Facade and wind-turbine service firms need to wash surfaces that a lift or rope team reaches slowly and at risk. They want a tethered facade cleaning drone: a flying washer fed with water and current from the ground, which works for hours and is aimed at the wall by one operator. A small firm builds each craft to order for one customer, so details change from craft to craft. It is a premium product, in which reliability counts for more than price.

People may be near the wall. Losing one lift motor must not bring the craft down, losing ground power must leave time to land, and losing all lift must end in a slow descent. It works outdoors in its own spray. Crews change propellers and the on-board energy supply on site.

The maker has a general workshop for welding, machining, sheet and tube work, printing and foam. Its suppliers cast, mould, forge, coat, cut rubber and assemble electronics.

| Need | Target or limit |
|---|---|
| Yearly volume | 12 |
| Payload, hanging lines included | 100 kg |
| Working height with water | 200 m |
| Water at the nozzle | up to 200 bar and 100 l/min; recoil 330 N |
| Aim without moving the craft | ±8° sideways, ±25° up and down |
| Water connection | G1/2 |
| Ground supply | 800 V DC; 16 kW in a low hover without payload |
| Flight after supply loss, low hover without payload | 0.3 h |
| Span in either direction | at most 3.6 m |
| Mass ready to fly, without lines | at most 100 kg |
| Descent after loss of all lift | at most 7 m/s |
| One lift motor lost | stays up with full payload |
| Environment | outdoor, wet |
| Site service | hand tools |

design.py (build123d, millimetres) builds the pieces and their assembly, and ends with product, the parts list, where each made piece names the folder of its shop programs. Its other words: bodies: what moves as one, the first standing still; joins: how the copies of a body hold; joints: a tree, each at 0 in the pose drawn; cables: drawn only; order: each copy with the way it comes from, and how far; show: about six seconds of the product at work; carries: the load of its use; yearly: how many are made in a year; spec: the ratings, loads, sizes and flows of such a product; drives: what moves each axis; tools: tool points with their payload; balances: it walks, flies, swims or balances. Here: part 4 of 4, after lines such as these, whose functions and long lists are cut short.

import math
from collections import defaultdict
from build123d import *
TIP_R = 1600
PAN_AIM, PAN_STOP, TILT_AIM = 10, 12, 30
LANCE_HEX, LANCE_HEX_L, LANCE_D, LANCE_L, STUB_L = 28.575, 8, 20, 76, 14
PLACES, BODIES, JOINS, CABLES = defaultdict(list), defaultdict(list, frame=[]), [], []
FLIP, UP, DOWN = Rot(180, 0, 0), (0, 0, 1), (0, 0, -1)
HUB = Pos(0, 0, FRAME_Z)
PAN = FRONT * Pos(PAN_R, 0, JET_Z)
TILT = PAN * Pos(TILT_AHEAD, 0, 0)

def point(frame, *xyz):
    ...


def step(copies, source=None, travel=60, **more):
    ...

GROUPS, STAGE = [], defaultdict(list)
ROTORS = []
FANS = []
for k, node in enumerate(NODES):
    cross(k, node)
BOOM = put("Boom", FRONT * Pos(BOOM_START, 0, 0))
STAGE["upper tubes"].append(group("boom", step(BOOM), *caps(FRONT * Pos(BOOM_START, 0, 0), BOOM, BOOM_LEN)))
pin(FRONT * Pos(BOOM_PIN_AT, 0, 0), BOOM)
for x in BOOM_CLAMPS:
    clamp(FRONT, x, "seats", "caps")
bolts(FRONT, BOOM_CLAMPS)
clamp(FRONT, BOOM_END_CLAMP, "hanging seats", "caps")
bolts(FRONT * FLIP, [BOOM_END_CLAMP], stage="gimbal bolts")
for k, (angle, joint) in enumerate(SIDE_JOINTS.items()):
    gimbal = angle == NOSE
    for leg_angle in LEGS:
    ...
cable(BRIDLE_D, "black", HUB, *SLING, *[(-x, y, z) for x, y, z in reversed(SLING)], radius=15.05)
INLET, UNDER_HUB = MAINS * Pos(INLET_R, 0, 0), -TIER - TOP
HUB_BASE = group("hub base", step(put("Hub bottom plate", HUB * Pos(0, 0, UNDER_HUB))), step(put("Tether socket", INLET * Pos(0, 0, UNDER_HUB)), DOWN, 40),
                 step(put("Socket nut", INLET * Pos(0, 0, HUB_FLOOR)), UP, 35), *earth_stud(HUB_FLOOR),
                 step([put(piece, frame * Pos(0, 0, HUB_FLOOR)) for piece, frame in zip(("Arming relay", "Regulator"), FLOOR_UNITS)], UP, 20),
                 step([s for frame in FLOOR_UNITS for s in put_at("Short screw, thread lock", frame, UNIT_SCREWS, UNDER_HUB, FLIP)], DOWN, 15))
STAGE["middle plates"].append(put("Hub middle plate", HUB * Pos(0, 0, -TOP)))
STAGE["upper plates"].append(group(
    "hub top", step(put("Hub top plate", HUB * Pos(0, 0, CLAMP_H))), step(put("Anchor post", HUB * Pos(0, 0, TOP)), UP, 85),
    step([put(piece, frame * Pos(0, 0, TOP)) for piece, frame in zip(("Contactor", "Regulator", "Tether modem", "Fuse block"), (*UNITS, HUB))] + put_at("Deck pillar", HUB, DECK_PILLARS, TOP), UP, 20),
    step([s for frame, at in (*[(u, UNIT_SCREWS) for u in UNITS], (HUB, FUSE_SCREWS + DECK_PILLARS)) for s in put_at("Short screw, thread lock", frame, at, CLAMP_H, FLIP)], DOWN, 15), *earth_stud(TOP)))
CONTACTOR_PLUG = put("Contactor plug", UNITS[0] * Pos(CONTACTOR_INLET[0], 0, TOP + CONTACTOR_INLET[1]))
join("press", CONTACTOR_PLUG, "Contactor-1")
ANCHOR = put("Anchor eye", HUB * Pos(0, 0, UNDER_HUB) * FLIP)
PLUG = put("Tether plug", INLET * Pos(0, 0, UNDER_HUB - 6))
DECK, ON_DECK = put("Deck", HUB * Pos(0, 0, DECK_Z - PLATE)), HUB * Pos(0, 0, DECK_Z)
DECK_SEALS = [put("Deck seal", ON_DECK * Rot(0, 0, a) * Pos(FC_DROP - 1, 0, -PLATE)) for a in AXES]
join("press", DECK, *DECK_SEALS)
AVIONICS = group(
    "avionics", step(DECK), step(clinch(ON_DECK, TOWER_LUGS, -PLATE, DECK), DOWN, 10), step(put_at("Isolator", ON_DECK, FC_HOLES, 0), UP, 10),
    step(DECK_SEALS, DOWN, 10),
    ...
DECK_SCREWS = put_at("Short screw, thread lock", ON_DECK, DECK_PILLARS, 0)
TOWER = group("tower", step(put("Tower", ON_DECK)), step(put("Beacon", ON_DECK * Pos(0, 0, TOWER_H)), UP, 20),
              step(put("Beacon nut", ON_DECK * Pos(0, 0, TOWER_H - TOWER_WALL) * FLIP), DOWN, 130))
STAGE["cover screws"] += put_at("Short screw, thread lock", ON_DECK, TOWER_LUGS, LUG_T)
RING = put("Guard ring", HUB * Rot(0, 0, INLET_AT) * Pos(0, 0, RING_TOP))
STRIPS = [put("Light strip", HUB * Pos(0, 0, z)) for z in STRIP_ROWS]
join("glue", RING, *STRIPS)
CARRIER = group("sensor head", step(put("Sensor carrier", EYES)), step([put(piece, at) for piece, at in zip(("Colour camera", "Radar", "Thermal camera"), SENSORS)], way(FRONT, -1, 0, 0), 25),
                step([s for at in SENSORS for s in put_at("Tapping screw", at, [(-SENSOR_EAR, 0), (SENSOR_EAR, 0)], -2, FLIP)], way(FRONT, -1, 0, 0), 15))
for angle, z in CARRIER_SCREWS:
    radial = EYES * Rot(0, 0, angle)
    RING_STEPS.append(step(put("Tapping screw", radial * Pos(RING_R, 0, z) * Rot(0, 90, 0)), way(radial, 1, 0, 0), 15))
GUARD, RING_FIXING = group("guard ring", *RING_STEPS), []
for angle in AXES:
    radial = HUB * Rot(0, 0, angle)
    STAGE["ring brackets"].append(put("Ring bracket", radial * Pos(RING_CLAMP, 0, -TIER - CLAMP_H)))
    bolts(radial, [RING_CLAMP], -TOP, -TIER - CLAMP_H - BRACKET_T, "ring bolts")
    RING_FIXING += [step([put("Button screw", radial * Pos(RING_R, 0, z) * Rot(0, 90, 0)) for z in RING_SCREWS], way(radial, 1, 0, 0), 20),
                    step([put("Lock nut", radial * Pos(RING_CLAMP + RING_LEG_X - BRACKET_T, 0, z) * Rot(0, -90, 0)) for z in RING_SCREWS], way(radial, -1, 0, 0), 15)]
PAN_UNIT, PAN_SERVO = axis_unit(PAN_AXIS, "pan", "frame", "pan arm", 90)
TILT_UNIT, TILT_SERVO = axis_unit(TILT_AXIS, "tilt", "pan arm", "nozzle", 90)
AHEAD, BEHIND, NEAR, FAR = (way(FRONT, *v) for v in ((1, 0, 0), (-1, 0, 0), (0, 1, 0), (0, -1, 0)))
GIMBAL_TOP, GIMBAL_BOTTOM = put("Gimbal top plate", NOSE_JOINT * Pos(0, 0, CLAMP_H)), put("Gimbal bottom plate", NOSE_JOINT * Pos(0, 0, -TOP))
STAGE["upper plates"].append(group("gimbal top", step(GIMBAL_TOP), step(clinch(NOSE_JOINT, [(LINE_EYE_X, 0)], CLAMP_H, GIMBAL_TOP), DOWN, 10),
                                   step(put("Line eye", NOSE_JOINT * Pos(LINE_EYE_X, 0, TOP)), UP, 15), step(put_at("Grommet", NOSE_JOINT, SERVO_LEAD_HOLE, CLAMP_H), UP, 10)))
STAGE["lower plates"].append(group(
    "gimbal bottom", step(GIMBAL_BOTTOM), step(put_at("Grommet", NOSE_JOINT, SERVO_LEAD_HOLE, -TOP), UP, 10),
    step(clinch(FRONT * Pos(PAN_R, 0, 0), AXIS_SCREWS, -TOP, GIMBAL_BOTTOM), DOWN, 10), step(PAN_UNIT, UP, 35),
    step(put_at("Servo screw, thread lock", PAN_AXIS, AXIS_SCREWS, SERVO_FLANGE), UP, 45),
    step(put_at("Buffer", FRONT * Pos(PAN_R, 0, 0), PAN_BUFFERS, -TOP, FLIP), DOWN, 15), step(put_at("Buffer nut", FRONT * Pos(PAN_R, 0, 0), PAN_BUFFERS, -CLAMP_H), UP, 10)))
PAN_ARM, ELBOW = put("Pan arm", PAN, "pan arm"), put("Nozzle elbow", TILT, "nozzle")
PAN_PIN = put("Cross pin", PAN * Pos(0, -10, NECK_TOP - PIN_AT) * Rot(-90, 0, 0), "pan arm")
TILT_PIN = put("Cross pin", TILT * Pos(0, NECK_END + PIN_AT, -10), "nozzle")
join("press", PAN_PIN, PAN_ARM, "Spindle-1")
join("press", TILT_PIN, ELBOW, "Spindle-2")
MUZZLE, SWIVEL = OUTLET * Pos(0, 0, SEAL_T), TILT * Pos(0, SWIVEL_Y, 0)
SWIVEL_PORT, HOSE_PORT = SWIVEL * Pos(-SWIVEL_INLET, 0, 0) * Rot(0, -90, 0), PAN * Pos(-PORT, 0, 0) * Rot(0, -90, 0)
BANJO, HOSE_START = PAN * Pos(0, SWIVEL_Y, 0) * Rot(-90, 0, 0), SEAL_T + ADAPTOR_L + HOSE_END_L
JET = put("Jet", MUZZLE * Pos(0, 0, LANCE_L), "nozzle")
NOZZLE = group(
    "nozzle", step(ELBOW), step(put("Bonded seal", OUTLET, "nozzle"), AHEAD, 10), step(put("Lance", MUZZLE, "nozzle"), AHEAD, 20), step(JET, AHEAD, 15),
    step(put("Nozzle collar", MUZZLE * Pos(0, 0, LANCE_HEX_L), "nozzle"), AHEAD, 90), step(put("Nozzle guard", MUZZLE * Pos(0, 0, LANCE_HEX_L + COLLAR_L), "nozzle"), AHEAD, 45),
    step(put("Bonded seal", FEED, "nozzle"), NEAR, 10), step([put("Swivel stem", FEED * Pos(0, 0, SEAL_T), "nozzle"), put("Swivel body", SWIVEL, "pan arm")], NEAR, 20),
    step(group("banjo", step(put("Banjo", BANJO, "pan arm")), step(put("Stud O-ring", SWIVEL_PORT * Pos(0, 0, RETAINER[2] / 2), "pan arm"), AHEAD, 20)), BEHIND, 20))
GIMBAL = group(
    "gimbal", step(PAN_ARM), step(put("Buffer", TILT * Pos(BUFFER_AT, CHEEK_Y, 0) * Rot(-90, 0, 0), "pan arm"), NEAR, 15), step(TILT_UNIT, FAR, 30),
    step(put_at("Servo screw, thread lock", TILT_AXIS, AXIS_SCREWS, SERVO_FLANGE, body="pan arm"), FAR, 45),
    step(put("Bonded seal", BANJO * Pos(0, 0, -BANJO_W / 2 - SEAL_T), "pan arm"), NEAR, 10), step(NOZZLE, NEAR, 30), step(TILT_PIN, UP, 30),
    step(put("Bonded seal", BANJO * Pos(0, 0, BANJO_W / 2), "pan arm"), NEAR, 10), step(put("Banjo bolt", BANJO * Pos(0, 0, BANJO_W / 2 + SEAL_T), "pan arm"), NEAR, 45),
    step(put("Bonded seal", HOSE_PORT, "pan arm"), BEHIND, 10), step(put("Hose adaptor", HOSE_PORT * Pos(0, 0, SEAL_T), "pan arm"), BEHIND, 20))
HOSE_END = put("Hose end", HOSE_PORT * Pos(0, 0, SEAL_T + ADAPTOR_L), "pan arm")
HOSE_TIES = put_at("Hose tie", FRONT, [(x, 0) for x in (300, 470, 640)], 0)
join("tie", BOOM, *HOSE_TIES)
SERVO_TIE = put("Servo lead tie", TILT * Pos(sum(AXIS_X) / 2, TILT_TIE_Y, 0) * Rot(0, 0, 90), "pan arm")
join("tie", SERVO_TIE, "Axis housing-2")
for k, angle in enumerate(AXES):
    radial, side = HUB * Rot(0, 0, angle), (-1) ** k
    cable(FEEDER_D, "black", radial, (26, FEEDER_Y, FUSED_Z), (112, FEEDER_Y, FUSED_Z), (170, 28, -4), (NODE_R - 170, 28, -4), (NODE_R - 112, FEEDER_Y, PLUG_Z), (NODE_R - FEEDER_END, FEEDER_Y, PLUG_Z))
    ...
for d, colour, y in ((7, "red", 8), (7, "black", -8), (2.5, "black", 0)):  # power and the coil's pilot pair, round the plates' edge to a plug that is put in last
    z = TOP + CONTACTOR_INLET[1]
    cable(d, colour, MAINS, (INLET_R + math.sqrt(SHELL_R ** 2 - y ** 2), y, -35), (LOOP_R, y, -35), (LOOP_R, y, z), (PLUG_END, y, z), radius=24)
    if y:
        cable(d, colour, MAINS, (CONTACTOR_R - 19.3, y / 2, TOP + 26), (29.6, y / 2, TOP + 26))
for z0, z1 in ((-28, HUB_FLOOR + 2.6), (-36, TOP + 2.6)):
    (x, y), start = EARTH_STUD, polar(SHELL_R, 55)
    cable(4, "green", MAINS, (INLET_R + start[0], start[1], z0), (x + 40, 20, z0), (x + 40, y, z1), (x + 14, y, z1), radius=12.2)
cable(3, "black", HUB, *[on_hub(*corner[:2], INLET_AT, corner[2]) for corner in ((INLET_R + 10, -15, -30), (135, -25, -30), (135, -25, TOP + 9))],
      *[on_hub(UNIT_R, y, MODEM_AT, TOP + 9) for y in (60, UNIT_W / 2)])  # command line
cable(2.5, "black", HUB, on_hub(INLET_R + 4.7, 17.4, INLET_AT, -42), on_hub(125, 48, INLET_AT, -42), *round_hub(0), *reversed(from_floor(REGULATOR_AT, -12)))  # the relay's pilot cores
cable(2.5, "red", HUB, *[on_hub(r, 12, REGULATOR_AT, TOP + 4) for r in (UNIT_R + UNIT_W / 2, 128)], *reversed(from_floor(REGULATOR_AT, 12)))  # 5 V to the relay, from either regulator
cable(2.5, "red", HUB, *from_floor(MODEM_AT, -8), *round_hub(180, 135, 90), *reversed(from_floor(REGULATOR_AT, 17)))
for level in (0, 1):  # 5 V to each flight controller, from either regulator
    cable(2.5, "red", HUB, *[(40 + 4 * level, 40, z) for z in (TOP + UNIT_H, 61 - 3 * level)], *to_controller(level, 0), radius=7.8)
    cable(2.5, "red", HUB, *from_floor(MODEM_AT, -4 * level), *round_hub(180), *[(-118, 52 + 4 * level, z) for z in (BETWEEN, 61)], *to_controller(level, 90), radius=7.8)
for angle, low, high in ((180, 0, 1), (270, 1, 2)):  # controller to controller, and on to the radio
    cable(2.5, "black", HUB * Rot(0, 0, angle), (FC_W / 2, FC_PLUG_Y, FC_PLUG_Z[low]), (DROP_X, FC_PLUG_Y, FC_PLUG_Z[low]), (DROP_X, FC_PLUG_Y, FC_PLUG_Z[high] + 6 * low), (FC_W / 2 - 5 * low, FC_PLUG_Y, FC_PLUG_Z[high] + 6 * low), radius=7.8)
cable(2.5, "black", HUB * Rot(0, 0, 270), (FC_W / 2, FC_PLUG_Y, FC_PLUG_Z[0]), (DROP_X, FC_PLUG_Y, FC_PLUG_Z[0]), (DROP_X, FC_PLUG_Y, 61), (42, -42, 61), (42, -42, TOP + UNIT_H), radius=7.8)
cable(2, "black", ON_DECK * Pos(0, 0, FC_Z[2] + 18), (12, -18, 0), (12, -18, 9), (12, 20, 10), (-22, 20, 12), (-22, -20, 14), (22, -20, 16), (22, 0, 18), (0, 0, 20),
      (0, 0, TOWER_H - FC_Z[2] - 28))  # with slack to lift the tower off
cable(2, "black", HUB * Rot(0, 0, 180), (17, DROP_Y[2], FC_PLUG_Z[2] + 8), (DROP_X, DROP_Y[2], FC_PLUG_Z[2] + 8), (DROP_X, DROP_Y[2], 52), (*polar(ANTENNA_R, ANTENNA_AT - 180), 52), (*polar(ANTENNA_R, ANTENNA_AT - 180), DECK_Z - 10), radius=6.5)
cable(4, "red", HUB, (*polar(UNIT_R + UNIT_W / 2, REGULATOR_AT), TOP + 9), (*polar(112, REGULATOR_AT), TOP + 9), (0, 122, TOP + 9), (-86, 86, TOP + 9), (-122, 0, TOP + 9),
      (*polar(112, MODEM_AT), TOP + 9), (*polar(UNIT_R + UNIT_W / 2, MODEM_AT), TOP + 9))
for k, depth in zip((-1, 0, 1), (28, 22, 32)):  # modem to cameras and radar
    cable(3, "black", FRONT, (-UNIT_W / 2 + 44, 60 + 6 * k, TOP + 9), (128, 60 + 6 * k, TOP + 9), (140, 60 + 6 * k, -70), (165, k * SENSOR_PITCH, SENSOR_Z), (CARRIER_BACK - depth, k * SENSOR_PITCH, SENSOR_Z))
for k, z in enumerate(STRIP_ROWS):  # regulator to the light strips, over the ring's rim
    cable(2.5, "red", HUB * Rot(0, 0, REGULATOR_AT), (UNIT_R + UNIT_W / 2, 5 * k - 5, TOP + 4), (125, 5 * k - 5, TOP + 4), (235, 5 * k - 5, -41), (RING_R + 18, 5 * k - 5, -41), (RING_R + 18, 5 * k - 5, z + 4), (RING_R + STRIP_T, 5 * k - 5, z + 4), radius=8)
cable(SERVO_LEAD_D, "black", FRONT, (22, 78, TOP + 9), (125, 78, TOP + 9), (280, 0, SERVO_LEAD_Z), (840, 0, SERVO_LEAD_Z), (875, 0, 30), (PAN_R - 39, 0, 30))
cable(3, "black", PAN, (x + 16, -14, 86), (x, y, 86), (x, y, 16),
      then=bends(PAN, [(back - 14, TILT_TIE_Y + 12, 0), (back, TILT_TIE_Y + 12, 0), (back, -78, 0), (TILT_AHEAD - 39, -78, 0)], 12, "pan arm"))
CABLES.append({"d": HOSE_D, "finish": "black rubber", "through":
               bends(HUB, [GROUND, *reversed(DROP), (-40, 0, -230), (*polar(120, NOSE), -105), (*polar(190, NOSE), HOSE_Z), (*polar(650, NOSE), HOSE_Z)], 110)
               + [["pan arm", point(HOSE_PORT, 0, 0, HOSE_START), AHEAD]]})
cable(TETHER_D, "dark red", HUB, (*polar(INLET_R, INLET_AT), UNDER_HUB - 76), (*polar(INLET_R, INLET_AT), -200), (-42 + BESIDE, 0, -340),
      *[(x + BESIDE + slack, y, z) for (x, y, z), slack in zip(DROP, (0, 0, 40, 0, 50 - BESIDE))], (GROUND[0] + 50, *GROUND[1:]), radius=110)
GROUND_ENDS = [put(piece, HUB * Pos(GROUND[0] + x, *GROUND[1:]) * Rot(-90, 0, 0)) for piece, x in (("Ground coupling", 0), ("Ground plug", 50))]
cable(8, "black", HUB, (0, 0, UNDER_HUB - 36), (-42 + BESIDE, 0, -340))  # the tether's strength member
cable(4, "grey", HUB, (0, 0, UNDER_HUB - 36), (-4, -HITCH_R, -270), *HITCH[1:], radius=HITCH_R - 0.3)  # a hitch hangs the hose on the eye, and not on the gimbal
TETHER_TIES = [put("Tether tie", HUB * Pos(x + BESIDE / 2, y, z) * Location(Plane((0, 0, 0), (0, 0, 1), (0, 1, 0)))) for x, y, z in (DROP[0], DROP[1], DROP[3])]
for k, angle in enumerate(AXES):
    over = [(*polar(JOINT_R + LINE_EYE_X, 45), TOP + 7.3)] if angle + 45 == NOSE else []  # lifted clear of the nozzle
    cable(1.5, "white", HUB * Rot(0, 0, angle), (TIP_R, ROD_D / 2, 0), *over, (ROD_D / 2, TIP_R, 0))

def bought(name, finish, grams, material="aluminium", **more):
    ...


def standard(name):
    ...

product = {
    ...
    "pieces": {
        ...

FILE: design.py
        "Clinch nut": standard("CLINCH M3"),
        "Spring pin": bought("slotted spring pin ISO 8752 4 x 40", "stainless steel", 2.4, "stainless spring steel 301"),
        "Cross pin": bought("slotted spring pin ISO 8752 4 x 20", "stainless steel", 1.2, "stainless spring steel 301"),
    },
    "bodies": dict(BODIES),
    "joins": JOINS,
    "joints": [{"name": r["name"], "type": "hinge", "on": "frame", "moves": r["name"], "at": r["at"], "axis": r["axis"]} for r in ROTORS + FANS] + [
        {"name": "nozzle pan", "type": "hinge", "on": "frame", "moves": "pan arm", "at": point(PAN, 0, 0, 0), "axis": UP, "range": [-PAN_AIM, PAN_AIM]},
        {"name": "nozzle tilt", "type": "hinge", "on": "pan arm", "moves": "nozzle", "at": point(TILT, 0, 0, 0), "axis": FAR, "range": [-TILT_AIM, TILT_AIM]}],
    "drives": [{"joint": r["name"], "by": r["by"], "rated": 2, "peak": 3.2, "speed": 9600 * 6, "brake": False} for r in ROTORS] + [
        {"joint": r["name"], "by": r["by"], "rated": 0.07, "peak": 0.12, "speed": 36000 * 6, "brake": False} for r in FANS] + [
        {"joint": name, "by": servo, "rated": 5, "peak": 9.5, "speed": 30, "brake": False} for name, servo in (("nozzle pan", PAN_SERVO), ("nozzle tilt", TILT_SERVO))],
    "tools": [{"on": ANCHOR, "at": point(HUB, 0, 0, UNDER_HUB - 40), "payload_kg": 100}],
    "carries": [{"on": [ANCHOR], "newtons": 1000}],
    "balances": True,
    "cables": CABLES,
    # The lattice is stacked on a flat fixture, whose nests hold every plate and clamp from below and set the motors upright until the bolts are tight
    "order": GROUPS + [
        step(HUB_BASE), step(STAGE["hub seats"], UP), step(STAGE["lower tubes"], UP), step(STAGE["lower caps"], UP), step(STAGE["hanging lower seats"], DOWN),
        step(STAGE["ring brackets"], DOWN), step(STAGE["ring bolts"], UP), step(STAGE["nuts of ring bolts"], DOWN, 20),
        step(STAGE["middle plates"], UP), step(STAGE["seats"], UP), step(STAGE["upper tubes"], UP), step(STAGE["caps"], UP), step(STAGE["hanging seats"], DOWN),
        step(STAGE["upper plates"], UP, 100), step(STAGE["lower plates"], DOWN, 100), step(STAGE["brackets"], UP),
        step(STAGE["pins"], UP, 45), step(STAGE["lower pins"], DOWN, 45), step(STAGE["bolts"], UP, 95), step(STAGE["nuts of bolts"], DOWN, 15), step(STAGE["gimbal bolts"], DOWN), step(STAGE["nuts of gimbal bolts"], UP, 15),
        step(ANCHOR, DOWN, 25), step(GUARD, DOWN, 100), *RING_FIXING, step(AVIONICS, UP), step(DECK_SCREWS, UP, 15), step(TOWER, UP, 100),
        *[step(STAGE[name], UP) for name in ("top seals", "boards", "converter pillars", "converters", "converter screws", "converter gaskets", "arch seals", "upper saddles", "upper controllers")],
        step(STAGE["bottom seals"], DOWN, 10), step(STAGE["lower saddles"], DOWN), step(STAGE["lower controllers"], DOWN), step(STAGE["ties"], in_place="tied"), step(CONTACTOR_PLUG, BEHIND, 15),
        step(STAGE["covers"], UP, 70), step(STAGE["cover screws"], UP, 15), step(GIMBAL, DOWN, 40), step(PAN_PIN, NEAR, 28), *STAGE["parachutes"], step(STAGE["canister ties"], in_place="tied"),
        *[step(STAGE[f"{side} {what}"], source, 30) for side, source in (("upper", UP), ("lower", DOWN)) for what in ("propellers", "washers", "propeller screws")], *STAGE["fan propellers"],
        step(STAGE["feet"], DOWN), *STAGE["batteries"], step(STAGE["straps"], in_place="tied"),
        step(HOSE_END, BEHIND, 15), step(PLUG, DOWN, 20), step(GROUND_ENDS, UP), step(HOSE_TIES + TETHER_TIES + [SERVO_TIE], in_place="tied")],
    "show": [{"move": {**{r["name"]: 900 * (k + 1) for r in ROTORS}, **{r["name"]: 72 * pan for r in FANS}, "nozzle pan": pan, "nozzle tilt": tilt}, "seconds": 1, "steady": True}
             for k, (pan, tilt) in enumerate(((-PAN_AIM, 20), (0, 20), (PAN_AIM, 20), (PAN_AIM, -5), (0, -5), (-PAN_AIM, -25), (0, 0)))],
    # Watts and hours are for a low hover with no payload; with 100 kg and the jet it takes 51 kW of the converters' 60, at the rpm given.
    "spec": {"grams": 88200, "size": [2 * TIP_R + 10, 2 * TIP_R + 10, None], "volts": 800, "watts": 16000, "run_hours": 0.3, "use": "outdoor, wet", "rpm": 7700,
             "mates": [[PAN_ARM, "G1/2"]],
             "loads": [{"on": JET, "newtons": 330, "way": BEHIND, "at": point(MUZZLE, 0, 0, LANCE_L)}, {"in": "Lance-1", "bar": 200}, {"in": ELBOW, "bar": 200}, {"in": PAN_ARM, "bar": 200}],
             "flows": [{"of": "water", "bar": 200, "in": point(HOSE_PORT, 0, 0, HOSE_START - 3), "out": point(MUZZLE, 0, 0, LANCE_L + 8), "bore": 3}]},
}
